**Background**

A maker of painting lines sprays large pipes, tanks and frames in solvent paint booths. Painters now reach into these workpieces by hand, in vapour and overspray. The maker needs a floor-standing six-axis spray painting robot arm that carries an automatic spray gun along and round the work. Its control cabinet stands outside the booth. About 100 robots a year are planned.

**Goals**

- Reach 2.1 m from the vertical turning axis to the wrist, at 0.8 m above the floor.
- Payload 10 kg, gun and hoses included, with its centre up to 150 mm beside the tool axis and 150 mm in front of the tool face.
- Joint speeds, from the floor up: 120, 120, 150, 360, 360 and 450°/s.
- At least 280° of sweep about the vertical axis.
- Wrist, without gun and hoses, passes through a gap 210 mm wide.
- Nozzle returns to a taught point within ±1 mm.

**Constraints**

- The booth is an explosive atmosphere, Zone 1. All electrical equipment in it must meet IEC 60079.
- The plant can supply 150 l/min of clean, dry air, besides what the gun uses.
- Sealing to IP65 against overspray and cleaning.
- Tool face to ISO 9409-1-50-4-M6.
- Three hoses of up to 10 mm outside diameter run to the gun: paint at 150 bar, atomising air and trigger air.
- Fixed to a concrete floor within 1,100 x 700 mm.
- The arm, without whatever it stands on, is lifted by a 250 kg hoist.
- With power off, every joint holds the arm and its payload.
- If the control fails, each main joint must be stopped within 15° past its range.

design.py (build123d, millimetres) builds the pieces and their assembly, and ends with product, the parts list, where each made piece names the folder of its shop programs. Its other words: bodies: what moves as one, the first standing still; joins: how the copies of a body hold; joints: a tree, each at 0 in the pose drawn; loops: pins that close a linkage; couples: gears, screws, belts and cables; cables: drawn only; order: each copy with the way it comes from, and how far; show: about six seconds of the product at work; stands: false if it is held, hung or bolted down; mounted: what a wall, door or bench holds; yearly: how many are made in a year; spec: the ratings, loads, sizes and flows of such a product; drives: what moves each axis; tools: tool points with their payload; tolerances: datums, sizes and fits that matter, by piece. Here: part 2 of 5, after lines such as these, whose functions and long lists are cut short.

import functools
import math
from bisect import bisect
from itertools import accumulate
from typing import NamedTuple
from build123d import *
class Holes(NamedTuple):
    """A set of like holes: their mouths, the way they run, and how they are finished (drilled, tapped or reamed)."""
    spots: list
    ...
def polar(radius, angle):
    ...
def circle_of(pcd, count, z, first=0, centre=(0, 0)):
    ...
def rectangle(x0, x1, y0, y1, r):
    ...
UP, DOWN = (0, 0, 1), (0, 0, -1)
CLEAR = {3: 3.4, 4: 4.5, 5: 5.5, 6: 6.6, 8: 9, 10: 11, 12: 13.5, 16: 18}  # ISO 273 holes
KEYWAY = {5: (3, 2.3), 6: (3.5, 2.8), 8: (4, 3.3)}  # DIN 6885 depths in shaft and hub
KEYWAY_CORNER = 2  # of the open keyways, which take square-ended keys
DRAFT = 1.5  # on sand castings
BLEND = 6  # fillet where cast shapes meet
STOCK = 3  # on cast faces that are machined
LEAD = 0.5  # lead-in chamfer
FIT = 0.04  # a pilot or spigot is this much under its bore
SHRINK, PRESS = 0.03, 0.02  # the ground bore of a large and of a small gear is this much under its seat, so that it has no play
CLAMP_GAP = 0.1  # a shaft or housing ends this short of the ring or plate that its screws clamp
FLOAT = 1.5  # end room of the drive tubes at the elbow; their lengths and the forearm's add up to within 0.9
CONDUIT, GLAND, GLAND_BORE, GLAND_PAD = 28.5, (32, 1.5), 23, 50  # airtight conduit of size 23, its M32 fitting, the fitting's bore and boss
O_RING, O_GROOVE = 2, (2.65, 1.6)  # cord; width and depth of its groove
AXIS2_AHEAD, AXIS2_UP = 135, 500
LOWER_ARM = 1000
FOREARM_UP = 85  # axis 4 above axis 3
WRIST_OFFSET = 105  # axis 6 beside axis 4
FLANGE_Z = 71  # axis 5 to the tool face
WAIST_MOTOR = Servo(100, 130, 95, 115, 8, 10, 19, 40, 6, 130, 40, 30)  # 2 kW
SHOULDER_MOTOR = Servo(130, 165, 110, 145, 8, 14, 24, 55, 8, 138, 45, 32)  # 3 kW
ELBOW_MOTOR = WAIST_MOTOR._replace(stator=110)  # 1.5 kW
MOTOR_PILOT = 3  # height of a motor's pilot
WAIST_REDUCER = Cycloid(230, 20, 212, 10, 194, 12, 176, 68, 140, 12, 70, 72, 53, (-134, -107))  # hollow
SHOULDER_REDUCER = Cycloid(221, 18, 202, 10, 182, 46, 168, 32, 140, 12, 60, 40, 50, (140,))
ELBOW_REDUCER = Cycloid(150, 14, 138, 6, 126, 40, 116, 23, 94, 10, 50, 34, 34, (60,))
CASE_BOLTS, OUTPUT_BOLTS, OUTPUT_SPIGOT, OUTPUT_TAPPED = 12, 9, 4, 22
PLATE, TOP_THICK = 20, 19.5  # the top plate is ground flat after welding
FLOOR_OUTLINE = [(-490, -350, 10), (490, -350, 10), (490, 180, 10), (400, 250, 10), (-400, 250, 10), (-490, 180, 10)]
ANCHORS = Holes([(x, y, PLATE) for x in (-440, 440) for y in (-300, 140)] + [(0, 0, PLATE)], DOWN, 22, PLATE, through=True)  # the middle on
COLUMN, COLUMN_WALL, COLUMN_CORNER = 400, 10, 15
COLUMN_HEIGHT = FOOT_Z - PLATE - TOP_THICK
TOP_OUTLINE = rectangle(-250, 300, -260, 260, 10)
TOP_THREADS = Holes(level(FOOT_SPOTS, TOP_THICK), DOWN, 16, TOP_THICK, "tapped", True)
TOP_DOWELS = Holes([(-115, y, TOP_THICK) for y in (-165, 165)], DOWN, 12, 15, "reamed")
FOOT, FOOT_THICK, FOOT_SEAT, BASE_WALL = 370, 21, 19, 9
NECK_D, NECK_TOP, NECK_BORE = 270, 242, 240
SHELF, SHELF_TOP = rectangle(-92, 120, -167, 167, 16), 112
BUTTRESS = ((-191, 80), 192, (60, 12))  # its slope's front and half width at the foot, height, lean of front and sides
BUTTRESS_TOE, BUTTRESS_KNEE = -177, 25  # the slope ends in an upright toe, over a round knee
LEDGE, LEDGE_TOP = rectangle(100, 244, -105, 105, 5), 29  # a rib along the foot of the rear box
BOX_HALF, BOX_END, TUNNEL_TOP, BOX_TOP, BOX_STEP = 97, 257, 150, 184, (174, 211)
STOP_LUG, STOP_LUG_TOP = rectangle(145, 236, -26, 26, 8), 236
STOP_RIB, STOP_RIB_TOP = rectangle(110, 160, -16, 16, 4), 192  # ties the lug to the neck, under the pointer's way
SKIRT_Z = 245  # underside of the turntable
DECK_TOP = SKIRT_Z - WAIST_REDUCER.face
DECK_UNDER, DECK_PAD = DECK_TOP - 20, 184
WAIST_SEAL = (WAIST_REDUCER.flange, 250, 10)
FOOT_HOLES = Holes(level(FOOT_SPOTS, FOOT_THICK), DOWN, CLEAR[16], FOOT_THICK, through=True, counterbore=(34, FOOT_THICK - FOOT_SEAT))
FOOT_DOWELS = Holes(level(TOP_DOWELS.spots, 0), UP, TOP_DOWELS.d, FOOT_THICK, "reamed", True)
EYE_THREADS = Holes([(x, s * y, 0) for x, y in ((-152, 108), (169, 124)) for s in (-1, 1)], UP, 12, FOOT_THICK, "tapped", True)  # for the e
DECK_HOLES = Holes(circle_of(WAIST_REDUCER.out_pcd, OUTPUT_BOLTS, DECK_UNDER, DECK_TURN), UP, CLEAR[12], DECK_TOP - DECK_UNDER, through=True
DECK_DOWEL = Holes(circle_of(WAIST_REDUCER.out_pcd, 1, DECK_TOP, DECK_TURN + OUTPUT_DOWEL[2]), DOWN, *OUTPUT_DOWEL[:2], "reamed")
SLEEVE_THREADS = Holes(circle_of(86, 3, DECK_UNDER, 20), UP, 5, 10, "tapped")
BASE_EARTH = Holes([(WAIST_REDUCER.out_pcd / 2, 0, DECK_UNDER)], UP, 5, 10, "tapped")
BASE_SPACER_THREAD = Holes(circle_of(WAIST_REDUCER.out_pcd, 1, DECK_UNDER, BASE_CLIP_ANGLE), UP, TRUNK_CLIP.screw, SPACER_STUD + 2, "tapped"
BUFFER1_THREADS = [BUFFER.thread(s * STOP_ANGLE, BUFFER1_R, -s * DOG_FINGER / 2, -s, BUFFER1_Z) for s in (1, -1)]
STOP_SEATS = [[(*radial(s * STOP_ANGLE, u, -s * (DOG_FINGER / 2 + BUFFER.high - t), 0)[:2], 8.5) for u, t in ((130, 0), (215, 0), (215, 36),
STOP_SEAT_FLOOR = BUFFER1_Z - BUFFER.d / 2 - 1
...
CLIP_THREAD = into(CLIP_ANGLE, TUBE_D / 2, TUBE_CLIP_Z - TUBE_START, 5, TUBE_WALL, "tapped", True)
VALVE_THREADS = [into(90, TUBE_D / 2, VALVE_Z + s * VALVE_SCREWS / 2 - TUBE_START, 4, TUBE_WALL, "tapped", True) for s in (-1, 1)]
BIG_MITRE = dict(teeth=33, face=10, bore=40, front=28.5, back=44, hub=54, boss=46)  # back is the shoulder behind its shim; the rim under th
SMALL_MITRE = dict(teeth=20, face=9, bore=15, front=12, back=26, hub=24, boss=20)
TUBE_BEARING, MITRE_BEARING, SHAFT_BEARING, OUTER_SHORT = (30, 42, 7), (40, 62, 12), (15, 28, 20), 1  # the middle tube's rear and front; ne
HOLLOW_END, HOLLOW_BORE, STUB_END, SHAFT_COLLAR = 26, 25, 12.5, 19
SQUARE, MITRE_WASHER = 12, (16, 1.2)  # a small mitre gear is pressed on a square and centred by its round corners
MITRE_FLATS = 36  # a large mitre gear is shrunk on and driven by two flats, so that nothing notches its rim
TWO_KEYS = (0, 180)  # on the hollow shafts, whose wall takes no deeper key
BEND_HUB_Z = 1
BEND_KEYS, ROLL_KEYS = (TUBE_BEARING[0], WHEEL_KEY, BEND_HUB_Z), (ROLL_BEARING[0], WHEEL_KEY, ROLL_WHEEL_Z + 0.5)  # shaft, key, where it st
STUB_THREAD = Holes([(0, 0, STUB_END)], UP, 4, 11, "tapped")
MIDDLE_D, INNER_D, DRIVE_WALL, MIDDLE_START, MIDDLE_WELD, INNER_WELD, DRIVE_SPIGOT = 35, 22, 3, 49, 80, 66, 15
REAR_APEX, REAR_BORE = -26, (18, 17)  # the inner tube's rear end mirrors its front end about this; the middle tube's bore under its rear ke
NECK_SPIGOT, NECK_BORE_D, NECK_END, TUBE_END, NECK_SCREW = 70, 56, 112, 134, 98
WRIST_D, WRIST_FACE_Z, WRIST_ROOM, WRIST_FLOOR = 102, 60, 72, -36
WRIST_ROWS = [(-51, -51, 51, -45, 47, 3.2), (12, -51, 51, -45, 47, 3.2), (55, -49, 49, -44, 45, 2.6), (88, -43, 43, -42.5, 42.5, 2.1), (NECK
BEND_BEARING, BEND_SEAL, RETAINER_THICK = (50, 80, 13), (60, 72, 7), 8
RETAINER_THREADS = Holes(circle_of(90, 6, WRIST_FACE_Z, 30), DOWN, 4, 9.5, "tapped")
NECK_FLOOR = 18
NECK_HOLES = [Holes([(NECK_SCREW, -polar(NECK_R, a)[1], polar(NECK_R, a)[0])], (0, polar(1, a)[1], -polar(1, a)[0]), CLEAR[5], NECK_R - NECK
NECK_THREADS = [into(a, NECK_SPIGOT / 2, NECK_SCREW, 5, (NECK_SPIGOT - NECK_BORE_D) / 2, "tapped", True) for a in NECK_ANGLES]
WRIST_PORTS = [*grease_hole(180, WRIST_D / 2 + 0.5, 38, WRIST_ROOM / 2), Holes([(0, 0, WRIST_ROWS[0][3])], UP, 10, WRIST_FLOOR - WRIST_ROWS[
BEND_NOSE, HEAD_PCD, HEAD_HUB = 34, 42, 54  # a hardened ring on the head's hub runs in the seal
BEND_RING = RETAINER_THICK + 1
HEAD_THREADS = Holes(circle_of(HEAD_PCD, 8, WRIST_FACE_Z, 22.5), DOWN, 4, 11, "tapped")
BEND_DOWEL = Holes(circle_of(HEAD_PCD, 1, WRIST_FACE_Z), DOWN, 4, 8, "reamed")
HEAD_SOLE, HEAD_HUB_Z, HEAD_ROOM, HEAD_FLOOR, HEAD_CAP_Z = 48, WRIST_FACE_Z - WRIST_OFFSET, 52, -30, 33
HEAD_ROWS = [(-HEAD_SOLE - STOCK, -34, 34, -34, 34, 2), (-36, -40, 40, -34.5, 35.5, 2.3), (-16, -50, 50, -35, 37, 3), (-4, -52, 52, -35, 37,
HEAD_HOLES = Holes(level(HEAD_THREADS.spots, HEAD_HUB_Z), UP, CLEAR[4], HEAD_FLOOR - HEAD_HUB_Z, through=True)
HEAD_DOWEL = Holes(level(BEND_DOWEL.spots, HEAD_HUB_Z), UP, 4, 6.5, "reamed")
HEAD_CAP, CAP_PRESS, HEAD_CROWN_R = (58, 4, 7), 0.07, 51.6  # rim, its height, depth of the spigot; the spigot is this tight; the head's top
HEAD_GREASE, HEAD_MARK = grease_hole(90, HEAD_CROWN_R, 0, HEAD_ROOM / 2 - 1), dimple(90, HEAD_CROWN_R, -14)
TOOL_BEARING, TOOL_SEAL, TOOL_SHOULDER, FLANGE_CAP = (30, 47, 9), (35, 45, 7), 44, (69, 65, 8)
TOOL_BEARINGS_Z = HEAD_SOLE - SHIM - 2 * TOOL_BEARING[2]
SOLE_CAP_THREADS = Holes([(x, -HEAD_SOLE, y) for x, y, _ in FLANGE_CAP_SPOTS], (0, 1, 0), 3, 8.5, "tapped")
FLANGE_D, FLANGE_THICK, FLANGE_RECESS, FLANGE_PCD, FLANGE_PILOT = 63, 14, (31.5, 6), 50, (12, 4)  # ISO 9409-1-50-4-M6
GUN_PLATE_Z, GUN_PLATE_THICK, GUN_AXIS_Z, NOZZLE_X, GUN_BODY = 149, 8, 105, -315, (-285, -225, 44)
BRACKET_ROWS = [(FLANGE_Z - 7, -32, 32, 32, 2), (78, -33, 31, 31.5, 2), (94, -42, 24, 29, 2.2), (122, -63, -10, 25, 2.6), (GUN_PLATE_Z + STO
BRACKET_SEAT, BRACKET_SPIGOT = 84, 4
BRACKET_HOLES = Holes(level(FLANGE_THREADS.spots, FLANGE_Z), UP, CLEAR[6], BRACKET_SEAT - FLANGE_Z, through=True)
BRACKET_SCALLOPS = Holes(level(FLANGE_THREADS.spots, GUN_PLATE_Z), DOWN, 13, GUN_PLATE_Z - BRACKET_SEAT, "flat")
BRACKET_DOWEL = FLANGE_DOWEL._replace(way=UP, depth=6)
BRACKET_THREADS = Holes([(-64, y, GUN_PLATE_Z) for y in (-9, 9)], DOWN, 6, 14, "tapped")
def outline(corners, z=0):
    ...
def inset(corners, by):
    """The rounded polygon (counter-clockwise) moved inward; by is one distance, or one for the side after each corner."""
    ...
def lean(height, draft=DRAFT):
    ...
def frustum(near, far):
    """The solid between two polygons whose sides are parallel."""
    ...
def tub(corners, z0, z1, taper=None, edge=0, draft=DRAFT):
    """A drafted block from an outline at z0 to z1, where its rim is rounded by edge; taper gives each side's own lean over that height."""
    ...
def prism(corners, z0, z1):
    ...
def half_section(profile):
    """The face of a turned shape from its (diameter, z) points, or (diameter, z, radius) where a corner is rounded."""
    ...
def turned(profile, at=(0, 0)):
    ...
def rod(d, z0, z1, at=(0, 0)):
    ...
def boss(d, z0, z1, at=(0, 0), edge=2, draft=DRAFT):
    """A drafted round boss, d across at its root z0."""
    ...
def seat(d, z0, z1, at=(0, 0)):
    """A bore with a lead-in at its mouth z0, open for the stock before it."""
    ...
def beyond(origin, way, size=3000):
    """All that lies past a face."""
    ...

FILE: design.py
def drills(*sets):
    """The room that sets of holes take; threads stand at their major diameter."""
    tools = []
    for h in sets:
        over = 0 if h.kind == "flat" else STOCK if h.countersink else 1
        mouth = [(h.counterbore[0], -over), (h.counterbore[0], h.counterbore[1]), (h.d, h.counterbore[1])] if h.counterbore else [(h.d, -over)]
        if h.countersink:
            mouth = [(h.countersink + 2 * over, -over), (h.d, (h.countersink - h.d) / 2)]
        tip = h.core / 2 / math.tan(math.radians(h.point / 2))
        if h.through or h.kind == "flat":
            end = [(h.d, h.depth + h.through), (0, h.depth + h.through)]
        elif h.kind == "tapped":
            end = [(h.d, h.depth), (h.core, h.depth), (h.core, h.drilled), (0, h.drilled + tip)]
        else:
            end = [(h.d, h.depth), (0, h.depth + tip)]
        tool = turned([(0, -over), *mouth, *end])
        tools += [Plane(p, z_dir=h.way) * tool for p in h.spots]
    return tools


def stepped(steps, bore=False):
    """Profile points along a shaft or a bore from its steps (diameter, from, to), with a lead-in on every outer edge."""
    sign, points = -1 if bore else 1, []
    for k, (d, z0, z1) in enumerate(steps):
        before, after = (steps[n][0] if 0 <= n < len(steps) else -sign * math.inf for n in (k - 1, k + 1))
        points += [(d - sign * 2 * LEAD, z0), (d, z0 + LEAD)] if sign * (d - before) > 2.5 * LEAD else [(d, z0)]
        points += [(d, z1 - LEAD), (d - sign * 2 * LEAD, z1)] if sign * (d - after) > 2.5 * LEAD else [(d, z1)]
    return points


def wall(outer, inner=None):
    """The half section between an outer and an inner profile, both with z rising."""
    return half_section(outer + (inner or [(0, outer[0][1]), (0, outer[-1][1])])[::-1])


def wall_of(profile):
    """The solid inside a profile with z rising."""
    return Solid.revolve(wall(profile), 360, Axis.Z)


def groove(floor, z0, z1):
    return turned([(floor, z0), (floor + 5, z0), (floor + 5, z1), (floor, z1)])


def o_groove(d, z):
    """Floor diameter and flanks of the groove for an O-ring that seals in a bore of diameter d, centred on z."""
    wide, deep = O_GROOVE
    return d - 2 * deep, z - wide / 2, z + wide / 2


def seal_land(d, z0, z1):
    """Profile points of a land that enters its lip seal with the end z0."""
    deep, long = SEAL_LEAD
    return [(d - 2 * deep, z0), (d, z0 + math.copysign(long, z1 - z0)), (d, z1)]


def keyway_of(key, start, end):
    """Across and along its shaft: it runs out at the shaft's end, and grips its key."""
    wide, _, length = key
    return rectangle((SHRINK - wide) / 2, (wide - SHRINK) / 2, end - 2 * KEYWAY_CORNER, start + length + KEYWAY_CORNER, KEYWAY_CORNER)


def key_seats(shaft, key, start, end):
    """Two DIN 6885 keyways in a shaft."""
    return [Rot(0, 0, a) * (Plane.YZ.offset(shaft / 2 - KEYWAY[key[0]][0]) * prism(keyway_of(key, start, end), 0, key[1])) for a in TWO_KEYS]


def round_square(over, z0, z1):
    """The square with round corners that drives a small mitre gear, larger by over."""
    half = (SQUARE + over) / 2
    return rod(SMALL_MITRE["bore"] + over, z0, z1) & prism(rectangle(-half, half, -half, half, 0), z0, z1)


def key_slot(bore, key, z0, z1):
    """DIN 6885 keyway in a hub, on its +x side."""
    return prism(rectangle(0, bore / 2 + KEYWAY[key][1], -key / 2, key / 2, 0), z0, z1)


def flank(module, teeth, radius, backlash):
    """Half the angle that a 20 degree involute tooth takes at a radius."""
    base, involute = module * teeth / 2 * math.cos(math.radians(20)), lambda a: math.tan(a) - a
    return math.degrees((math.pi / 2 - backlash / module) / teeth + involute(math.radians(20)) - involute(math.acos(min(base / radius, 1))))


def tooth_gaps(module, teeth, backlash, z0, z1):
    """The room outside a spur gear's teeth; a tooth stands on +x."""
    root, tip, pitch = module * (teeth / 2 - 1.25), module * (teeth / 2 + 1.1), 360 / teeth
    start = max(root + 0.3 * module, module * teeth / 2 * math.cos(math.radians(20)))
    side = [(r, flank(module, teeth, r, backlash)) for r in (start + (tip - start) * k / 4 for k in range(5))]
    rising, falling = [polar(r, a) for r, a in side], [polar(r, pitch - a) for r, a in side]
    heel = side[0][1] + math.degrees(0.1 * module / root)
    floor = [polar(root, heel), polar(root, pitch / 2), polar(root, pitch - heel)]
    edges = [Edge.make_spline([Vector(p) for p in rising]), Edge.make_line(rising[-1], falling[-1]), Edge.make_spline([Vector(p) for p in falling]), Edge.make_line(falling[0], floor[2]), Edge.make_three_point_arc(*floor), Edge.make_line(floor[0], rising[0])]
    gap = Solid.extrude(Face(Wire(edges)).translate((0, 0, z0)), (0, 0, z1 - z0))
    return [gap.rotate(Axis.Z, k * pitch) for k in range(teeth)]


def section(x, y0, y1, z0, z1, n, mid, slope):
    """The outline across X at x: y0 to y1 wide at height mid, z0 to z1 high; n is 2 for an ellipse and 6 for nearly square. Both halves lean in from mid by slope."""
    y, half, edges = (y0 + y1) / 2, (y1 - y0) / 2, []
    for high in (z1 - mid, z0 - mid):
        slant = min(slope * abs(high), 0.6 * half)
        turns = [k * math.pi / 400 for k in range(401)]
        rise = [abs(math.sin(t)) ** (2 / n) if 0 < k < 400 else 0 for k, t in enumerate(turns)]
        fine = [Vector(x, y + (half - slant * r) * math.copysign(abs(math.cos(t)) ** (2 / n), math.cos(t)), mid + high * r) for t, r in zip(turns, rise)]
        run = [0, *accumulate((b - a).length for a, b in zip(fine, fine[1:]))]
        spots = [(bisect(run, s := run[-1] * k / 16) - 1, s) for k in range(1, 16)]
        points = [fine[0], *(fine[i] + (fine[i + 1] - fine[i]) * ((s - run[i]) / (run[i + 1] - run[i])) for i, s in spots), fine[-1]]
        ways = [Vector(0, -slant, way * high).normalized() * (run[-1] / 16) for way in (1, -1)]
        edges.append(Edge.make_spline(points, ways, parameters=list(range(17)), scale=False))
    return Wire(edges)


def barrel(row, depth):
    """Rows that close an end round, as a barrel about y that narrows at its tip."""
    x, y0, y1, z0, z1, n, mid = row
    y = (y0 + y1) / 2
    return [(x + depth * (1 - math.sqrt(1 - f * f)), y + (y0 - y) * (1 - 0.75 * (1 - f) ** 2), y + (y1 - y) * (1 - 0.75 * (1 - f) ** 2), mid + (z0 - mid) * f, mid + (z1 - mid) * f, n, mid) for f in (0.12, 0.2, 0.3, 0.4, 0.5, 0.6, 0.7, 0.8, 0.87, 0.93, 0.97, 0.99, 1)]


def even(rows, count=20):
    """Rows at even steps, on curves that pass through the given ones and never overshoot them."""
    steps = [math.hypot(b[0] - a[0], max(abs(v - u) for u, v in zip(a[1:5], b[1:5]))) for a, b in zip(rows, rows[1:])]
    rates = [[(v - u) / h for u, v in zip(a, b)] for a, b, h in zip(rows, rows[1:], steps)]
    slopes = [rates[0], *([2 * p * q / (p + q) if p * q > 0 else 0 for p, q in zip(a, b)] for a, b in zip(rates, rates[1:])), rates[-1]]
    out = []
    for i in range(count):
        s, k = i * sum(steps) / (count - 1), 0
        while k < len(steps) - 1 and s > steps[k]:
            s, k = s - steps[k], k + 1
        t, h = s / steps[k], steps[k]
        out.append([(1 + 2 * t) * (1 - t) ** 2 * a + t * (1 - t) ** 2 * h * p + t * t * (3 - 2 * t) * b + t * t * (t - 1) * h * q for a, b, p, q in zip(rows[k], rows[k + 1], slopes[k], slopes[k + 1])])
    return out


def body(rows, at=Plane.XY, draft=DRAFT, count=20):
    """A smooth solid along X through rows (x, y0, y1, z0, z1, fullness, parting height)."""
    return Solid.make_loft([at * section(*r, lean(1, draft)) for r in even(rows, count)])


def dome(root, taper, z_root, height, crown, across, thinner=0):
    """A cover's bulge: walls that lean in by taper under an arched crown of (place, height) points along "x" or "y", less a wall if thinner."""
    rates, sink = [t / (height - z_root) for t in taper], 2.2 * DOME_EDGE
    low = inset(root, [thinner * math.hypot(1, rate) - rate * sink for rate in rates])
    low = [(x, y, r - thinner) for (x, y, _), (_, _, r) in zip(low, root)]
    walls = tub(low, z_root - sink, height, [rate * (height - z_root + sink) for rate in rates])
    arc = Edge.make_three_point_arc(*crown)
    plane = Plane(origin=(arc.arc_center.X, 1000, arc.arc_center.Y), z_dir=(0, -1, 0), x_dir=(0, 0, -1)) if across == "x" else Plane(origin=(-1000, arc.arc_center.X, arc.arc_center.Y), z_dir=(1, 0, 0), x_dir=(0, 0, -1))
    solid = (walls & Solid.make_cylinder(arc.radius - thinner, 2000, plane)).solid()
    roof = max((f for f in solid.faces() if f.geom_type == GeomType.CYLINDER), key=lambda f: f.area)
    return solid.fillet(DOME_EDGE - 2 - thinner, roof.edges())


# ---- Pedestal


def make_floor_plate():
    with BuildPart() as plate:
        extrude(outline(FLOOR_OUTLINE), PLATE)
        add(drills(ANCHORS), mode=Mode.SUBTRACT)
    return plate.part


def make_column():
    with BuildPart() as column:
        with BuildSketch():
            RectangleRounded(COLUMN, COLUMN, COLUMN_CORNER)
            RectangleRounded(COLUMN - 2 * COLUMN_WALL, COLUMN - 2 * COLUMN_WALL, COLUMN_CORNER - COLUMN_WALL, mode=Mode.SUBTRACT)
        extrude(amount=COLUMN_HEIGHT)
    return column.part


def make_top_plate():
    with BuildPart() as plate:
        extrude(outline(TOP_OUTLINE), TOP_THICK)
        add(drills(TOP_THREADS, TOP_DOWELS), mode=Mode.SUBTRACT)
    return plate.part


# ---- Base


def buttress(less, z0, edge):
    (front, half), top, (front_lean, side_lean) = BUTTRESS
    foot, top, front_lean = rectangle(front + less, -40, less - half, half - less, 0), top - 4.5 * less, front_lean * (1 - 4.5 * less / top)
    block = frustum(*([Vector(x, y, z) for x, y, _ in corners] for corners, z in ((foot, z0), (inset(foot, [side_lean, 5, side_lean, front_lean]), top))))
    block = (block - beyond((BUTTRESS_TOE + less, 0, z0), (-1, 0, lean(1)))).solid()
    block = block.fillet(BUTTRESS_KNEE - less, [block.edges().filter_by(Axis.Y).sort_by(Axis.X)[1]])
    block = block.fillet(16 - less, [e for e in block.edges() if e.bounding_box().size.Z > 1])
    return block.fillet(edge, block.edges().group_by(Axis.Z)[-1])


def base_bulk(less, neck_top):
    """Neck, flank shelves, buttress, tunnel and rear box; less is 0 for the outside and the wall for the room inside."""
    z0, end, side, edge = -STOCK, BOX_END + 2 * STOCK - 0.2 - 2.3 * less, BOX_HALF - less, 11 - less
    step, box = (Vector(x + 0.6 * less, 0, z - 0.8 * less) for x, z in zip(BOX_STEP, (TUNNEL_TOP, BOX_TOP)))
    ramp = beyond(step, (step.Z - box.Z, 0, box.X - step.X)) & beyond((0, 0, TUNNEL_TOP - less), UP)
    return [
        boss(NECK_D - 2 * less - (8 if less else 0), z0, neck_top, edge=6 if less else 1, draft=1).rotate(Axis.Z, 5),
        tub(inset(SHELF, less), z0, SHELF_TOP - less, edge=edge),
        buttress(less, z0, edge * 0.6),
        tub(rectangle(40, end, -side, side, 17 - less), z0, BOX_TOP - less, edge=edge / 2, draft=1.05) - ramp,
    ]


def base_skin():
    neck, *blocks = base_bulk(0, NECK_TOP + STOCK)
    with BuildPart() as base:
        add(neck)
        for block in (tub(rectangle(-FOOT / 2, FOOT / 2, -FOOT / 2, FOOT / 2, 25), -STOCK, FOOT_THICK, edge=3), *blocks):
            add(block)
            fillet(edges(Select.NEW), BLEND)
        for corners, root, top in ((LEDGE, -STOCK, LEDGE_TOP), (STOP_RIB, TUNNEL_TOP - 5, STOP_RIB_TOP), (STOP_LUG, TUNNEL_TOP - 5, STOP_LUG_TOP + STOCK)):
            add(tub(corners, root, top, edge=2))
            fillet(edges(Select.NEW), BLEND / 2)
        add(boss(NECK_BORE + 2, NECK_TOP + STOCK, DECK_TOP - 2, edge=6), mode=Mode.SUBTRACT)  # room for the reducer
        add(boss(DECK_PAD, DECK_TOP - 3, DECK_TOP + STOCK))
    return base.part


def base_room():
    with BuildPart() as room:
        add(base_bulk(BASE_WALL, DECK_UNDER + 2))
        add(boss(DECK_PAD - 16, DECK_UNDER + 3, DECK_UNDER - STOCK), mode=Mode.SUBTRACT)
        add(tub(rectangle(STOP_RIB[1][0] - 10, BOX_STEP[1] + 10, -21, 21, 6), BOX_TOP - 6, TUNNEL_TOP - BASE_WALL - 2, edge=2), mode=Mode.SUBTRACT)  # root of the stop's lug
        add(boss(WAIST_REDUCER.spigot - 2 * STOCK, DECK_UNDER - STOCK - 1, DECK_TOP + STOCK + 1, edge=0))
    return room.part


REAR_FACE = Plane((BOX_END, 0, WINDOW_Z), x_dir=(0, 1, 0), z_dir=(1, 0, 0))


def make_base():
    with BuildPart() as base:
        add(base_skin())
        add(base_room(), mode=Mode.SUBTRACT)
        add([beyond((0, 0, 0), DOWN), beyond((0, 0, NECK_TOP), UP)], mode=Mode.SUBTRACT)
        add(beyond(REAR_FACE.origin, REAR_FACE.z_dir), mode=Mode.SUBTRACT)
        add([rod(DECK_PAD + 4, DECK_TOP, DECK_TOP + 2 * STOCK), rod(DECK_PAD - 12, DECK_UNDER, DECK_UNDER - 2 * STOCK)], mode=Mode.SUBTRACT)
        add([prism(inset(STOP_LUG, -2), STOP_LUG_TOP, NECK_TOP), *(prism(corners, STOP_SEAT_FLOOR, NECK_TOP) for corners in STOP_SEATS)], mode=Mode.SUBTRACT)
        add([seat(WAIST_SEAL[1], NECK_TOP, NECK_TOP - WAIST_SEAL[2] - 1), seat(WAIST_REDUCER.spigot, DECK_TOP, DECK_UNDER - 1)], mode=Mode.SUBTRACT)
        add(REAR_FACE * prism(WINDOW, 1, -WINDOW_DEPTH), mode=Mode.SUBTRACT)
        add(drills(FOOT_HOLES, FOOT_DOWELS, EYE_THREADS, DECK_HOLES, DECK_DOWEL, SLEEVE_THREADS, BASE_EARTH, BASE_SPACER_THREAD, *BUFFER1_THREADS, PANEL_THREADS, ZERO_MARK, *GREASE_PORTS), mode=Mode.SUBTRACT)
        add(drills(*GREASE_WAYS), mode=Mode.SUBTRACT)
        add(drills(GREASE_RISERS), mode=Mode.SUBTRACT)
    return base.part


# ---- Shoulder


ON_AXIS1 = Plane((AXIS2_AHEAD, SHOULDER_SOLE, 0), x_dir=(1, 0, 0), z_dir=(0, 1, 0))  # the turntable's top, seen in the shoulder


def shoulder_skin():
    top = SHOULDER_FACE + STOCK
    with BuildPart() as shoulder:
        add(tub(inset(SHOULDER_RIM, [SHOULDER_LIP - swell for swell in SHOULDER_SWELL]), top, SHOULDER_FAR, SHOULDER_TAPER, edge=8))
        add(tub(SHOULDER_RIM, top, SHOULDER_FACE - RIM_THICK, edge=2))
        fillet(edges(Select.NEW), 2)
        add(ON_AXIS1 * (rod(FOOT_D, -STOCK, 2 * FOOT_PAD).rotate(Axis.Z, 90) & Plane.XZ * tub(rectangle(-200, 200, -FOOT_PAD, FOOT_PAD + 4, 0), FOOT_D / 2 + 1, -FOOT_D / 2 - 1, draft=1.1)))  # foot, on the turntable
        add([boss(BOSS2_D, SHOULDER_FAR + 9, REDUCER2_SEAT - STOCK, edge=2), tub(inset(STOP2, -STOP_PAD_RIM), SHOULDER_FAR + 2, REDUCER2_SEAT - STOCK, edge=2)])
        fillet([e for e in edges(Select.NEW) if e.center().Z > REDUCER2_SEAT], BLEND)
        add(boss(GLAND_PAD, SHOULDER_FAR + 2, GLAND2_THREAD.spots[0][2] - STOCK, GLAND2_THREAD.spots[0]))
        fillet(edges(Select.NEW), 2.5)
        add(boss(SHOULDER_REDUCER.pilot - 2 * STOCK, REDUCER2_SEAT - STOCK, SHOULDER_FAR - STOCK, edge=4), mode=Mode.SUBTRACT)
    return shoulder.part


def shoulder_room():
    walls = [SHOULDER_FLOOR - SHOULDER_RIM[0][1]] + [SHOULDER_LIP + SHOULDER_WALL] * (len(SHOULDER_RIM) - 1)
    with BuildPart() as room:
        add(tub(inset(SHOULDER_RIM, walls), SHOULDER_FACE + STOCK, SHOULDER_INSIDE, SHOULDER_TAPER, edge=6))
        add(boss(MOTOR2_PAD, SHOULDER_FAR + 8, MOTOR2_SEAT + STOCK), mode=Mode.SUBTRACT)
        add(boss(SHOULDER_MOTOR.pilot - 2 * STOCK, MOTOR2_SEAT + STOCK + 1, SHOULDER_FAR - STOCK - 1, edge=0))
    return room.part


def make_shoulder():
    gland = GLAND2_THREAD.spots[0]
    with BuildPart() as shoulder:
        add(shoulder_skin())
        add(shoulder_room(), mode=Mode.SUBTRACT)
        add([beyond((0, 0, SHOULDER_FACE), UP), beyond(ON_AXIS1.origin, -ON_AXIS1.z_dir)], mode=Mode.SUBTRACT)
        add([rod(BOSS2_D + 4, REDUCER2_SEAT, REDUCER2_SEAT - 2 * STOCK), rod(MOTOR2_PAD + 4, MOTOR2_SEAT, MOTOR2_SEAT + 2 * STOCK), rod(GLAND_PAD + 2, gland[2], gland[2] - 2 * STOCK, gland)], mode=Mode.SUBTRACT)
        add(prism(inset(STOP2, -STOP_PAD_RIM - 2), REDUCER2_SEAT - 2 * STOCK, REDUCER2_SEAT), mode=Mode.SUBTRACT)
        add(prism(rectangle(-MARK[0] / 2, MARK[0] / 2, *MARK2, MARK[0] / 2 - 0.01), REDUCER2_SEAT - 1, REDUCER2_SEAT + MARK[1]), mode=Mode.SUBTRACT)
        add(seat(SHOULDER_REDUCER.pilot, REDUCER2_SEAT, SHOULDER_FAR), mode=Mode.SUBTRACT)
        add([rod(SHOULDER_MOTOR.pilot, SHOULDER_FAR - 1, MOTOR2_SEAT + 1), ON_AXIS1 * prism(FLOOR_WINDOW, -1, FLOOR_WINDOW_DEPTH)], mode=Mode.SUBTRACT)
        add(drills(COVER_THREADS, CASE2_THREADS, MOTOR2_THREADS, STOP2_THREADS, STOP2_DOWELS, GLAND2_THREAD, SHOULDER_SPACER_THREADS, SOLE_THREADS, SOLE_DOWELS, GREASE2[0]), mode=Mode.SUBTRACT)
        add(drills(GREASE2[1]), mode=Mode.SUBTRACT)
    return shoulder.part


def cover_mould(rim, land, flange, taper, height, crown, across):
    """A cover's outside as it is cast, and the room under it."""
    with BuildPart() as skin:
        add(dome(inset(rim, land), taper, flange, height, crown, across) - beyond((0, 0, 0), DOWN))
        add(tub(rim, 1 - STOCK, flange, edge=1.5))
        fillet(edges(Select.NEW), 2)
    return skin.part, dome(inset(rim, land), taper, flange, height, crown, across, COVER_WALL) - beyond((0, 0, -STOCK), DOWN)


def domed_cover(shape, holes):
    skin, room = cover_mould(*shape)
    with BuildPart() as cover:
        add(skin)
        add([room, beyond((0, 0, 0), DOWN)], mode=Mode.SUBTRACT)
        add(drills(holes), mode=Mode.SUBTRACT)
    return cover.part


SHOULDER_COVER = (SHOULDER_RIM, COVER_LAND, COVER_FLANGE, SHOULDER_DOME, SHOULDER_DOME_HEIGHT, SHOULDER_CROWN, "y")


def make_shoulder_cover():
    return domed_cover(SHOULDER_COVER, COVER_HOLES)


# ---- Lower arm


def arm_beam(less):
    return body([(x + (3 * less if x < 50 else -3 * less if x > 950 else 0), y0 + less, y1 - less, ARM_MID - h + less, ARM_MID + h - less, ARM_FULLNESS, ARM_MID) for x, y0, y1, h in ARM_ROWS], count=28)

def arm_hub(d):
    near, far = ARM_NEAR + STOCK, ARM_FAR - STOCK
    return turned([(0, far), (d - 2 * lean(far - ARM_MID), far, 3), (d, ARM_MID), (d - 2 * lean(near - ARM_MID), near, 6), (0, near)])


def hub_bore(d):
    return d - 2 * HUB_LAND + 2 * STOCK


@functools.cache
def arm_skin():
    with BuildPart() as arm:
        add(arm_beam(0))
        add(arm_hub(FOOT_HUB))
        add(Pos(LOWER_ARM, 0) * Rot(0, 0, 180) * arm_hub(TOP_HUB))
        fillet(edges(Select.NEW), BLEND)
        for at, angle, ear in EARS:
            before = arm.part
            add([Pos(*at) * Rot(0, 0, angle) * tub(ear, ARM_MID, ARM_MID + end, edge=3) for end in EAR_ENDS])
            fillet([e for e in edges(Select.NEW) if before.distance_to(e.position_at(0.5)) < 0.01], BLEND / 2)
        add([Pos(x, y) * Rot(0, 0, 90) * boss(26, ARM_FAR + 8, ARM_FAR - STOCK, draft=5) for x, y, _ in ARM_CLIP_THREADS.spots])
        fillet(edges(Select.NEW), 3)
        add(tub(MARK_PAD, ARM_NEAR - 10, MARK_TOP, edge=1.5, draft=5))
        fillet(edges(Select.NEW), 2)
    return arm.part


@functools.cache
def arm_core(prints=10):
    """The room inside, which runs out through both hubs and both plug holes."""
    with BuildPart() as core:
        add(arm_beam(ARM_WALL))
        add(prism(BACK_PAD, ARM_FAR, ARM_NEAR), mode=Mode.SUBTRACT)
        add([boss(INNER_CLIP_BOSS, ARM_FAR, INNER_CLIP_SEAT + STOCK, at, edge=1, draft=3) for at in INNER_CLIP_THREADS.spots], mode=Mode.SUBTRACT)
        add([boss(d - HUB_LAND, ARM_NEAR, ARM_NEAR - HUB_FLOOR - STOCK + 0.5, at, edge=3, draft=10) for d, at, _ in HUBS], mode=Mode.SUBTRACT)  # the floors that the screws bear on
        add([turned([(0, ARM_FAR - prints), (d - 2 * HUB_LAND - 2, ARM_FAR - prints), (d - 2 * HUB_LAND, ARM_MID + 2), (d - 2 * HUB_LAND - 1, ARM_NEAR - HUB_FLOOR - STOCK, 3), (0, ARM_NEAR - HUB_FLOOR - STOCK)], at) for d, at, _ in HUBS])
        add([boss(PLUG_BORE - 2 * STOCK + 2, ARM_MID + 20, ARM_NEAR + prints, at, edge=0) for at in PLUG_SPOTS])
    return core.part


def make_lower_arm():
    with BuildPart() as arm:
        add(arm_skin())
        add(arm_core(), mode=Mode.SUBTRACT)
        add(beyond((0, 0, ARM_FAR), DOWN), mode=Mode.SUBTRACT)
        for d, at, reducer in HUBS:
            add([rod(d + 2, ARM_NEAR, ARM_NEAR + 2 * STOCK, at), seat(hub_bore(d), ARM_FAR, ARM_NEAR - HUB_FLOOR, at)], mode=Mode.SUBTRACT)
            add(seat(reducer.spigot, ARM_NEAR, ARM_NEAR - OUTPUT_SPIGOT - 1, at), mode=Mode.SUBTRACT)
        add([turned([(0, ARM_NEAR), (PLUG_HEAD + 2, ARM_NEAR), (PLUG_HEAD + 2, PLUG_SEAT), (PLUG_BORE, PLUG_SEAT), (PLUG_BORE, PLUG_SEAT - 14), (0, PLUG_SEAT - 14)], at) for at in PLUG_SPOTS], mode=Mode.SUBTRACT)
        add([rod(INNER_CLIP_BOSS + 2, INNER_CLIP_SEAT, INNER_CLIP_SEAT + 2 * STOCK, at) for at in INNER_CLIP_THREADS.spots], mode=Mode.SUBTRACT)
        add(prism(rectangle(MARK_PAD[0][0] - 2, MARK_PAD[1][0] + 2, -MARK[0] / 2, MARK[0] / 2, 0), MARK_TOP - MARK[1], MARK_TOP + 1), mode=Mode.SUBTRACT)
        add(drills(FOOT_HUB_HOLES, TOP_HUB_HOLES, FOOT_CAP_THREADS, TOP_CAP_THREADS, ARM_CLIP_THREADS, INNER_CLIP_THREADS, ARM_EARTH, HUB_DOWELS, HUB_MARK, *HUB_PORTS), mode=Mode.SUBTRACT)
        add(drills(*HUB_WAYS), mode=Mode.SUBTRACT)
        add(drills(HUB_RISERS), mode=Mode.SUBTRACT)
    return arm.part


# ---- Elbow


ELBOW_NOSE = Plane((ELBOW_FRONT, FOREARM_UP, 0), x_dir=(0, 0, 1), z_dir=(-1, 0, 0))  # the collar's seat, seen in the elbow


def elbow_skin():
    top = ELBOW_FACE + STOCK
    front = 0.1 - 2 * STOCK
    with BuildPart() as elbow:
        add(tub(inset(ELBOW_RIM, [ELBOW_LIP] * 3 + [front]), top, ELBOW_FAR, edge=1, draft=ELBOW_DRAFT))
        add(tub(inset(ELBOW_RIM, [0, 0, 0, front + 1]), top, ELBOW_FACE - RIM_THICK, edge=1))
        add([boss(ELBOW_REDUCER.flange - 1, ELBOW_FAR + 2, REDUCER3_SEAT - STOCK, edge=1), boss(GLAND_PAD, ELBOW_FAR + 2, GLAND3_THREAD.spots[0][2] - STOCK, GLAND3_THREAD.spots[0])])
        fillet(edges(Select.NEW), 2.5)
        add(Rot(0, 0, STOP3_ANGLE) * tub(inset(STOP3, -1), ELBOW_FAR + 2, STOP3_SEAT - STOCK, edge=1))
        fillet(edges(Select.NEW), 2.5)
        add(boss(ELBOW_REDUCER.pilot - 2 * STOCK, REDUCER3_SEAT - STOCK, RECESS3_FLOOR - STOCK, edge=4), mode=Mode.SUBTRACT)
    return elbow.part


def elbow_room():
    floor = ELBOW_FAR + ELBOW_WALL
    with BuildPart() as room:
        add(tub(inset([(x, y, max(r, 18)) for x, y, r in ELBOW_RIM], [ELBOW_LIP + ELBOW_WALL] * 3 + [FRONT_WALL]), ELBOW_FACE + STOCK, floor, edge=3, draft=ELBOW_DRAFT))
        add(boss(BOSS3_D, floor - 2, MOTOR3_SEAT - 3, edge=3) - beyond((0, BOSS3_FLAT, MOTOR3_SEAT), (0, 1, lean(1, ELBOW_DRAFT))), mode=Mode.SUBTRACT)
        add(boss(MOTOR3_PAD, MOTOR3_SEAT - 5, MOTOR3_SEAT + STOCK), mode=Mode.SUBTRACT)
        add(boss(ELBOW_MOTOR.pilot - 2 * STOCK, MOTOR3_SEAT + STOCK + 1, RECESS3_FLOOR - STOCK - 1, edge=0))
    return room.part


def make_elbow_housing():
    with BuildPart() as elbow:
        add(elbow_skin())
        add(elbow_room(), mode=Mode.SUBTRACT)
        add([beyond((0, 0, ELBOW_FACE), UP), ELBOW_NOSE * beyond((0, 0, -CLAMP_GAP), UP), beyond((0, 0, STOP3_SEAT), DOWN)], mode=Mode.SUBTRACT)
        add([rod(ELBOW_REDUCER.flange + 4, REDUCER3_SEAT, STOP3_SEAT - 1), rod(GLAND_PAD + 2, REDUCER3_SEAT, STOP3_SEAT - 1, GLAND3_THREAD.spots[0])], mode=Mode.SUBTRACT)
        add([rod(MOTOR3_PAD + 1, MOTOR3_SEAT, MOTOR3_SEAT + 2 * STOCK), seat(ELBOW_REDUCER.pilot, REDUCER3_SEAT, RECESS3_FLOOR)], mode=Mode.SUBTRACT)
        add([rod(ELBOW_MOTOR.pilot, RECESS3_FLOOR - 1, MOTOR3_SEAT + 1), ELBOW_NOSE * prism(MOTOR_PLATE, 1, -MOTOR_PLATE_THICK)], mode=Mode.SUBTRACT)
        add([ELBOW_NOSE * prism(DRIVE_WINDOW, 1, -DRIVE_WINDOW_DEPTH), prism(CHANNEL, CHANNEL_FLOOR, ELBOW_FACE)], mode=Mode.SUBTRACT)
        add(drills(ELBOW_COVER_THREADS, CASE3_THREADS, MOTOR3_THREADS, GLAND3_THREAD, OUTLET3_THREAD, SWITCH_THREAD, ELBOW_EARTH, ELBOW_SPACER_THREAD, FRONT_THREADS, PAD3_THREADS, PAD3_DOWELS, *GREASE3), mode=Mode.SUBTRACT)
    return elbow.part


ELBOW_COVER = (ELBOW_COVER_RIM, ELBOW_COVER_LAND, ELBOW_COVER_FLANGE, ELBOW_DOME, ELBOW_DOME_HEIGHT, ELBOW_CROWN, "x")


def make_elbow_cover():
    return domed_cover(ELBOW_COVER, ELBOW_COVER_HOLES)


ALONG_Z = Plane((0, 0, 0), x_dir=(0, 0, 1), z_dir=(0, 1, 0))  # rows along z, across x, high in y


@functools.cache
def collar_skin():
    with BuildPart() as collar:
        add(body([(*row, 0) for row in NOSE_ROWS], ALONG_Z, draft=0, count=10))
        add(turned([(0, BARREL_START), (COLLAR_D[0], BARREL_START), (COLLAR_D[1], COLLAR_LENGTH + STOCK, 2), (0, COLLAR_LENGTH + STOCK)]))
        fillet(edges(Select.NEW), 2.4)
    return collar.part


def collar_core(prints=10):
    room, low, high = WHEEL_ROOM[0] - 2 * STOCK, -STOCK - prints, COLLAR_LENGTH + STOCK + prints
    return turned([(0, low), (room - 1, low), (room + 1, -STOCK), (room - 1, WHEEL_ROOM[1] - STOCK, 4), (ROLL_SHOULDER - 2 * STOCK + 1, WHEEL_ROOM[1] - STOCK, 3), (ROLL_SHOULDER - 2 * STOCK - 3, high), (0, high)])


def make_collar():
    (_, outer, wide), (rear, front) = ROLL_BEARING, ROLL_BEARINGS_Z
    with BuildPart() as collar:
        add(collar_skin())
        add([beyond((0, 0, 0), DOWN), beyond((0, 0, COLLAR_LENGTH), UP)], mode=Mode.SUBTRACT)
        add(wall_of([(WHEEL_ROOM[0], -1), (WHEEL_ROOM[0], WHEEL_ROOM[1]), *stepped([(outer, WHEEL_ROOM[1], rear + wide)], True)[:2], (outer, rear + wide), (ROLL_SHOULDER, rear + wide), (ROLL_SHOULDER, front), (outer, front), *stepped([(outer, front, COLLAR_LENGTH)], True)[2:], (outer + 2 * LEAD, COLLAR_LENGTH + 1)]), mode=Mode.SUBTRACT)
        add([rod(d, -1, depth, at) for (d, depth), at in zip(PINION_POCKETS, DRIVE_SPOTS)], mode=Mode.SUBTRACT)
        add(rod(TIP_ROOM[0], 0, TIP_ROOM[1], DRIVE_SPOTS[1]), mode=Mode.SUBTRACT)
        add(drills(COLLAR_HOLES, COLLAR_DOWELS, PLATE_THREADS, COLLAR_CLIP_THREAD, COLLAR_MARK, *COLLAR_PORTS), mode=Mode.SUBTRACT)
        add(drills(COLLAR_SCALLOPS), mode=Mode.SUBTRACT)
    return collar.part


# ---- Wrist


ACROSS_Z = Plane((0, 0, 0), x_dir=(1, 0, 0), z_dir=(0, -1, 0))  # rows along x, across z, parted on y = 0
WRIST_NECK = Plane((0, 0, 0), x_dir=(0, 0, 1), z_dir=(1, 0, 0))  # axis 4, seen in the wrist housing


@functools.cache
def wrist_skin():
    rows = [(x, z0, z1, y0, y1, n, 0) for x, y0, y1, z0, z1, n in WRIST_ROWS]
    face = WRIST_FACE_Z + STOCK
    with BuildPart() as housing:
        add(body(barrel(rows[0], -rows[0][0]) + rows[1:], ACROSS_Z, count=26))
        add(turned([(0, 8), (WRIST_D - 14, 8), (WRIST_D + 1, 30, 30), (WRIST_D + 1, face + 1), (0, face + 1)]).rotate(Axis.Z, 180))
        fillet(edges(Select.NEW), BLEND)
    return housing.part


def wrist_core(prints=10):
    with BuildPart() as core:
        add(turned([(0, WRIST_FLOOR + STOCK), (WRIST_ROOM - 2 * STOCK, WRIST_FLOOR + STOCK + 1, 5), (WRIST_ROOM - 2 * STOCK, WRIST_FACE_Z + STOCK + prints), (0, WRIST_FACE_Z + STOCK + prints + 1)]))
        add(WRIST_NECK * turned([(0, 0), (NECK_SPIGOT - 3 * STOCK, 0), (NECK_SPIGOT - 3 * STOCK, NECK_END + STOCK + prints), (0, NECK_END + STOCK + prints + 1)]))
    return core.part


def make_wrist_housing():
    with BuildPart() as housing:
        add(wrist_skin())
        add([beyond((0, 0, WRIST_FACE_Z - CLAMP_GAP), UP), beyond((NECK_END, 0, 0), (1, 0, 0))], mode=Mode.SUBTRACT)
        add(seat(BEND_BEARING[1], WRIST_FACE_Z, WRIST_FACE_Z - BEND_BEARING[2]), mode=Mode.SUBTRACT)
        add(rod(WRIST_ROOM, WRIST_FLOOR, WRIST_FACE_Z), mode=Mode.SUBTRACT)
        add(WRIST_NECK * seat(NECK_SPIGOT, NECK_END, NECK_FLOOR), mode=Mode.SUBTRACT)
        add(drills(RETAINER_THREADS, *NECK_HOLES, *WRIST_PORTS), mode=Mode.SUBTRACT)
    return housing.part


ALONG_Y = Plane((0, 0, 0), x_dir=(0, 1, 0), z_dir=(1, 0, 0))  # rows along y, across z, parted on x = 0
HEAD_NECK = Plane((0, 0, 0), x_dir=(1, 0, 0), z_dir=(0, -1, 0))  # axis 6, seen in the head


@functools.cache
def head_skin():
    rows = [(y, z0, z1, x0, x1, n, 0) for y, x0, x1, z0, z1, n in HEAD_ROWS]
    with BuildPart() as head:
        add(body(rows[:-1] + barrel(rows[-1], -rows[-1][0])[::-1], ALONG_Y, count=24))
        add(turned([(0, HEAD_HUB_Z - STOCK - 1), (BEND_SEAL[0] + 2 * STOCK, HEAD_HUB_Z - STOCK - 1), (BEND_SEAL[0] + 2 * STOCK, -24), (0, -24)]))
        fillet(edges(Select.NEW), 2)
    return head.part


def head_core(prints=10):
    with BuildPart() as core:
        add(turned([(0, HEAD_FLOOR + STOCK), (HEAD_ROOM - 2 * STOCK, HEAD_FLOOR + STOCK + 1, 4), (HEAD_ROOM - 2 * STOCK, HEAD_CAP_Z + 4 + prints), (0, HEAD_CAP_Z + 5 + prints)]))
        add(HEAD_NECK * turned([(0, 0), (TOOL_SHOULDER - 2 * STOCK, 0), (TOOL_SHOULDER - 2 * STOCK, HEAD_SOLE + STOCK + prints), (0, HEAD_SOLE + STOCK + prints + 1)]))
    return core.part


def make_wrist_head():
    with BuildPart() as head:
        add(head_skin())
        add([beyond((0, 0, HEAD_HUB_Z), DOWN), beyond((0, CLAMP_GAP - HEAD_SOLE, 0), (0, -1, 0))], mode=Mode.SUBTRACT)
        add(turned([*stepped([(HEAD_HUB, HEAD_HUB_Z, 0)])[:2], (HEAD_HUB, HEAD_HUB_Z + BEND_RING), (90, HEAD_HUB_Z + BEND_RING), (90, HEAD_HUB_Z - 1), (HEAD_HUB - 2 * LEAD, HEAD_HUB_Z - 1)]), mode=Mode.SUBTRACT)  # seat of the seal's ring
        add(rod(HEAD_CAP[0] + 1, HEAD_CAP_Z, HEAD_CAP_Z + 10), mode=Mode.SUBTRACT)
        add([seat(HEAD_ROOM, HEAD_CAP_Z, HEAD_FLOOR), seat(BEND_NOSE, HEAD_HUB_Z, HEAD_FLOOR + 1)], mode=Mode.SUBTRACT)
        add(HEAD_NECK * seat(TOOL_BEARING[1], HEAD_SOLE, TOOL_BEARINGS_Z), mode=Mode.SUBTRACT)
        add(HEAD_NECK * rod(TOOL_SHOULDER, 10, HEAD_SOLE), mode=Mode.SUBTRACT)
        add(drills(HEAD_HOLES, HEAD_DOWEL, SOLE_CAP_THREADS, HEAD_MARK, HEAD_GREASE[0]), mode=Mode.SUBTRACT)
        add(drills(HEAD_GREASE[1]), mode=Mode.SUBTRACT)
    return head.part


@functools.cache
def bracket_casting():
    return body([(z, x0, x1, -half, half, n, 0) for z, x0, x1, half, n in BRACKET_ROWS], ALONG_Z, count=14)


def make_gun_bracket():
    spigot = FLANGE_RECESS[0] - 0.04
    with BuildPart() as bracket:
        add(bracket_casting())
        add([beyond((0, 0, FLANGE_Z), DOWN), beyond((0, 0, GUN_PLATE_Z), UP)], mode=Mode.SUBTRACT)
        revolve(wall(stepped([(spigot, FLANGE_Z - BRACKET_SPIGOT, FLANGE_Z + 2)])), Axis.Z)
        add(drills(BRACKET_HOLES, BRACKET_DOWEL, BRACKET_THREADS), mode=Mode.SUBTRACT)
        add(drills(BRACKET_SCALLOPS), mode=Mode.SUBTRACT)
    return bracket.part


# ---- Turned pieces: each has an outer and an inner profile of (diameter, z) points


TABLE_TURNED = stepped([(TABLE_D, 0, TABLE_FLARE[0]), (FOOT_D, TABLE_FLARE[1], TABLE_THICK)]), stepped([(WAIST_REDUCER.pilot, 0, WAIST_REDUCER.sunk + 1), (GEAR_ROOM[0], WAIST_REDUCER.sunk + 1, GEAR_ROOM[1]), (SLEEVE_SEAL[1], GEAR_ROOM[1], GEAR_ROOM[1] + SLEEVE_SEAL[2]), (SLEEVE_D + 3, GEAR_ROOM[1] + SLEEVE_SEAL[2], TABLE_THICK)], True)


def make_turntable():
    flat = rectangle(TABLE_FLAT, TABLE_D, -TABLE_D / 2, TABLE_D / 2, 0)
    slot = rectangle(DOG_SEAT, TABLE_D, -DOG_WIDE / 2, DOG_WIDE / 2, 0)
    with BuildPart() as table:
        revolve(wall(*TABLE_TURNED), Axis.Z)
        add([seat(WAIST_MOTOR.pilot, TABLE_THICK, TABLE_THICK - MOTOR_PILOT - 1, MOTOR1_AT), rod(PINION_ROOM, 0, TABLE_THICK, MOTOR1_AT)], mode=Mode.SUBTRACT)
        add([prism(flat, -1, FLAT_HIGH).rotate(Axis.Z, POINTER_ANGLE), prism(slot, -1, TABLE_THICK + 1).rotate(Axis.Z, DOG_ANGLE)], mode=Mode.SUBTRACT)
        add(drills(TABLE_HOLES, TABLE_THREADS, MOTOR1_THREADS, TABLE_DOWELS, DOG_THREADS, POINTER_THREADS), mode=Mode.SUBTRACT)
    return table.part


SLEEVE_TOP = SKIRT_Z + TABLE_THICK + 2 - DECK_UNDER
SLEEVE_TURNED = stepped([(SLEEVE_FLANGE[0], -SLEEVE_FLANGE[1], 0), (WAIST_REDUCER.spigot - FIT, 0, OUTPUT_SPIGOT), (SLEEVE_D, OUTPUT_SPIGOT, SLEEVE_TOP)])[:-3] + seal_land(SLEEVE_D, SLEEVE_TOP, OUTPUT_SPIGOT)[::-1], stepped([(SLEEVE_BORE, -SLEEVE_FLANGE[1], SLEEVE_TOP)], True)


def make_cable_sleeve():
    with BuildPart() as sleeve:
        revolve(wall(*SLEEVE_TURNED), Axis.Z)
        add(drills(SLEEVE_HOLES), mode=Mode.SUBTRACT)
    return sleeve.part


def cap_turned(hub):
    bore = hub_bore(hub)
    return stepped([(bore - CAP_PLAY, -CAP_SPIGOT, 0), (hub - 6, 0, CAP_RIM), (bore, CAP_RIM, CAP_HEIGHT)]), stepped([(bore - 12, -CAP_SPIGOT, CAP_HEIGHT)], True)[:2] + [(bore - 12, CAP_HEIGHT - CAP_TOP), (GLAND[0], CAP_HEIGHT - CAP_TOP), (GLAND[0], CAP_HEIGHT)]


def cap_holes(hub):
    return Holes(circle_of(hub - HUB_LAND, 6, CAP_RIM, 30), DOWN, CLEAR[5], CAP_RIM, through=True)


def jacking_threads(hub):
    """Two screws in these lift a cap off its O-ring."""
    return Holes(circle_of(hub - HUB_LAND, 2, CAP_RIM), DOWN, 5, CAP_RIM, "tapped", True)


def hub_cap(hub):
    with BuildPart() as cap:
        revolve(wall(*cap_turned(hub)), Axis.Z)
        add(groove(*o_groove(hub_bore(hub), -CAP_SPIGOT / 2)), mode=Mode.SUBTRACT)
        add(drills(cap_holes(hub), jacking_threads(hub)), mode=Mode.SUBTRACT)
    return cap.part


def make_foot_cap():
    return hub_cap(FOOT_HUB)


def make_top_cap():
    return hub_cap(TOP_HUB)


PLUG_LENGTH, PLUG_BARB, PLUG_NECK, PLUG_CUP = 11, PLUG_BORE + 0.8, (PLUG_BORE + 0.1, -7.5, 0), (PLUG_BORE - 5, -3)  # the barb springs out behind the arm's wall
PLUG_TURNED = [(PLUG_BORE - 2, -PLUG_LENGTH), (PLUG_BARB, PLUG_NECK[1] - 1), (PLUG_BARB, 0), (PLUG_HEAD, 0), (PLUG_HEAD, 2), (PLUG_HEAD - 6, 3.5)], None
PLUG_START = Holes([(0, 0, -PLUG_LENGTH)], UP, 20, PLUG_LENGTH + PLUG_CUP[1])


def make_arm_plug():
    with BuildPart() as plug:
        revolve(wall(*PLUG_TURNED), Axis.Z)
        add([groove(*PLUG_NECK), rod(*PLUG_CUP, -PLUG_LENGTH), *drills(PLUG_START)], mode=Mode.SUBTRACT)
    return plug.part


# The three tubes are milled to length, welded to their ends and straightened; then keyways and flats are milled, and the seats ground between centres.
# The rear shoulders of forearm and middle tube are ground last, to their distance from the front ones, which takes out the welds' shrinkage
SPINDLE_SHOULDER, FLOATING_SEAT = COLLAR_LENGTH + 1, SPINDLE_END + TUBE_BEARING[2] + FLOAT
TUBE_SPIGOT, TUBE_LENGTH = TUBE_D - 2 * TUBE_WALL - WELD_PLAY, WRIST_Z - TUBE_END - TUBE_START
ROLL_SPINDLE_TURNED = (
    stepped([(ROLL_BEARING[0], SPINDLE_END, SPINDLE_SHOULDER), (TUBE_D, SPINDLE_SHOULDER, TUBE_START), (TUBE_SPIGOT, TUBE_START, TUBE_START + WELD_SPIGOT)]),
    stepped([(TUBE_BEARING[1], SPINDLE_END, FLOATING_SEAT), (SPINDLE_BORE, FLOATING_SEAT, SPINDLE_SHOULDER + 10), (SPIGOT_BORE, SPINDLE_SHOULDER + 10, TUBE_START + WELD_SPIGOT)], True),
)
NUT_GROOVE = (NUT_RELIEF[0], ROLL_WHEEL_Z, ROLL_WHEEL_Z + NUT_RELIEF[1])


def make_roll_spindle():
    with BuildPart() as spindle:
        revolve(wall(*ROLL_SPINDLE_TURNED), Axis.Z)
        add([groove(*NUT_GROOVE), *key_seats(*ROLL_KEYS, SPINDLE_END), *drills(SPINDLE_MARK)], mode=Mode.SUBTRACT)
    return spindle.part


def turned_ring(profiles, *holes):
    with BuildPart() as ring:
        revolve(wall(*profiles), Axis.Z)
        if holes:
            add(drills(*holes), mode=Mode.SUBTRACT)
    return ring.part


ROLL_NUT_TURNED = stepped([(ROLL_NUT, SPINDLE_END, ROLL_WHEEL_Z)]), stepped([(ROLL_BEARING[0], SPINDLE_END, ROLL_WHEEL_Z)], True)
SPACER_Z = (ROLL_BEARINGS_Z[0] + ROLL_BEARING[2], ROLL_BEARINGS_Z[1])

ROLL_SPACER_TURNED = stepped([(ROLL_SPACER, *SPACER_Z)]), stepped([(ROLL_BEARING[0] + 0.1, *SPACER_Z)], True)
ROLL_RING_Z = (ROLL_BEARINGS_Z[1] + ROLL_BEARING[2], SPINDLE_SHOULDER)
ROLL_RING_TURNED = seal_land(ROLL_SEAL[0], *ROLL_RING_Z), stepped([(ROLL_BEARING[0] - SHRINK, *ROLL_RING_Z)], True)
BEND_RING_TURNED = seal_land(BEND_SEAL[0], 0, BEND_RING), stepped([(HEAD_HUB - SHRINK, 0, BEND_RING)], True)


def make_roll_nut():
    return turned_ring(ROLL_NUT_TURNED, NUT_HOLES, LOCK_THREADS)


def make_roll_spacer():
    return turned_ring(ROLL_SPACER_TURNED)


def make_roll_seal_ring():
    return turned_ring(ROLL_RING_TURNED)


def make_bend_seal_ring():
    return turned_ring(BEND_RING_TURNED)


def pipe(d, thickness, length, *holes):
    with BuildPart() as tube:
        with BuildSketch():
            Circle(d / 2)
            Circle(d / 2 - thickness, mode=Mode.SUBTRACT)
        extrude(amount=length)
        if holes:
            add(drills(*holes), mode=Mode.SUBTRACT)
    return tube.part


def make_forearm_tube():
    return pipe(TUBE_D, TUBE_WALL, TUBE_LENGTH, CLIP_THREAD, *VALVE_THREADS)


MITRE_BACK, SMALL_BACK = BIG_MITRE["back"], SMALL_MITRE["back"]
TUBE_SEAT_END, SHAFT_SEAT_END = MITRE_BACK + MITRE_BEARING[2], SMALL_BACK + SHAFT_BEARING[2]
SHAFT_BORE, SHAFT_BORE_END = SHAFT_BEARING[1] - PRESS, SHAFT_SEAT_END - OUTER_SHORT
GEARED_BORE = SHAFT_BORE + SHRINK / 2  # under a large mitre gear, whose shrink fit closes it to the size of the plain bore
FOREARM_END_TURNED = (
    stepped([(NECK_SPIGOT - FIT, MITRE_BACK, NECK_END), (TUBE_D, NECK_END, TUBE_END), (TUBE_SPIGOT, TUBE_END, TUBE_END + WELD_SPIGOT)]),
    stepped([(MITRE_BEARING[1], MITRE_BACK, TUBE_SEAT_END), (NECK_BORE_D, TUBE_SEAT_END, NECK_END + 6), (SPIGOT_BORE, NECK_END + 6, TUBE_END + WELD_SPIGOT)], True),
)


def make_forearm_end():
    with BuildPart() as end:
        revolve(wall(*FOREARM_END_TURNED), Axis.Z)
        add(drills(*NECK_THREADS), mode=Mode.SUBTRACT)
    return end.part


MIDDLE_LENGTH, INNER_LENGTH = WRIST_Z - MIDDLE_START - MIDDLE_WELD, WRIST_Z - REAR_APEX - 2 * INNER_WELD


def make_middle_tube():
    return pipe(MIDDLE_D, DRIVE_WALL, MIDDLE_LENGTH)


def make_inner_tube():
    return pipe(INNER_D, DRIVE_WALL, INNER_LENGTH)


MIDDLE_SPIGOT, REAR_SEAT_END = MIDDLE_D - 2 * DRIVE_WALL - WELD_PLAY, SPINDLE_END + TUBE_BEARING[2]
MIDDLE_END_TURNED = (
    stepped([(MITRE_BEARING[0], HOLLOW_END, TUBE_SEAT_END), (BIG_MITRE["boss"], TUBE_SEAT_END, TUBE_SEAT_END + 8), (MIDDLE_D, TUBE_SEAT_END + 8, MIDDLE_WELD), (MIDDLE_SPIGOT, MIDDLE_WELD, MIDDLE_WELD + DRIVE_SPIGOT)]),
    stepped([(GEARED_BORE, HOLLOW_END, SHAFT_BORE_END), (HOLLOW_BORE, SHAFT_BORE_END, MIDDLE_WELD + DRIVE_SPIGOT)], True),
)
MIDDLE_STUB_TURNED = (
    stepped([(TUBE_BEARING[0], BEND_HUB_Z, REAR_SEAT_END), (MIDDLE_D, REAR_SEAT_END, MIDDLE_START), (MIDDLE_SPIGOT, MIDDLE_START, MIDDLE_START + DRIVE_SPIGOT)]),
    stepped([(REAR_BORE[0], BEND_HUB_Z, REAR_BORE[1]), (HOLLOW_BORE, REAR_BORE[1], MIDDLE_START + DRIVE_SPIGOT)], True),
)


def small_mitre_seat():
    flat = rectangle(SQUARE / 2, SQUARE, -SQUARE, SQUARE, 0)
    return [*(prism(flat, STUB_END - 1, SMALL_BACK).rotate(Axis.Z, a) for a in range(0, 360, 90)), *drills(STUB_THREAD)]


def large_mitre_seat():
    flat = rectangle(MITRE_FLATS / 2, MITRE_FLATS, -MITRE_FLATS, MITRE_FLATS, 0)
    return [prism(flat, HOLLOW_END - 1, MITRE_BACK).rotate(Axis.Z, a) for a in (0, 180)]


def make_middle_end():
    with BuildPart() as end:
        revolve(wall(*MIDDLE_END_TURNED), Axis.Z)
        add(large_mitre_seat(), mode=Mode.SUBTRACT)
    return end.part


def make_middle_stub():
    with BuildPart() as stub:
        revolve(wall(*MIDDLE_STUB_TURNED), Axis.Z)
        add(key_seats(*BEND_KEYS, BEND_HUB_Z), mode=Mode.SUBTRACT)
    return stub.part


SMALL_SEAT = (SHAFT_BEARING[0], STUB_END, SHAFT_SEAT_END)
INNER_SPIGOT = INNER_D - 2 * DRIVE_WALL - WELD_PLAY
INNER_END_TURNED = stepped([SMALL_SEAT, (SHAFT_COLLAR, SHAFT_SEAT_END, SHAFT_SEAT_END + 8), (INNER_D, SHAFT_SEAT_END + 8, INNER_WELD)])[:-2] + [(INNER_D, INNER_WELD - 2.5), (INNER_D - 5, INNER_WELD), (INNER_SPIGOT, INNER_WELD), *stepped([(INNER_SPIGOT, INNER_WELD, INNER_WELD + DRIVE_SPIGOT)])[2:]], None  # the weld lies in the bevel and is dressed flush


def make_inner_end():
    with BuildPart() as end:
        revolve(wall(*INNER_END_TURNED), Axis.Z)
        add(small_mitre_seat(), mode=Mode.SUBTRACT)
    return end.part


BEND_SHOULDER = WRIST_FACE_Z - BEND_BEARING[2]
BEND_SHAFT_TURNED = (
    stepped([(BIG_MITRE["bore"], HOLLOW_END, MITRE_BACK), (BEND_BEARING[0] + 6, MITRE_BACK, BEND_SHOULDER), (BEND_BEARING[0], BEND_SHOULDER, WRIST_FACE_Z - CLAMP_GAP), (BEND_NOSE - FIT, WRIST_FACE_Z - CLAMP_GAP, WRIST_OFFSET - HOLLOW_END)]),
    stepped([(GEARED_BORE, HOLLOW_END, SHAFT_BORE_END), (HOLLOW_BORE, SHAFT_BORE_END, WRIST_OFFSET - SHAFT_BORE_END), (SHAFT_BORE, WRIST_OFFSET - SHAFT_BORE_END, WRIST_OFFSET - HOLLOW_END)], True),
)


def make_bend_shaft():
    with BuildPart() as shaft:
        revolve(wall(*BEND_SHAFT_TURNED), Axis.Z)
        add(large_mitre_seat() + drills(HEAD_THREADS, BEND_DOWEL), mode=Mode.SUBTRACT)
    return shaft.part


FAR_END = Plane((0, 0, WRIST_OFFSET), x_dir=(1, 0, 0), z_dir=DOWN)  # the cross shaft's end in the head mirrors its end in the housing
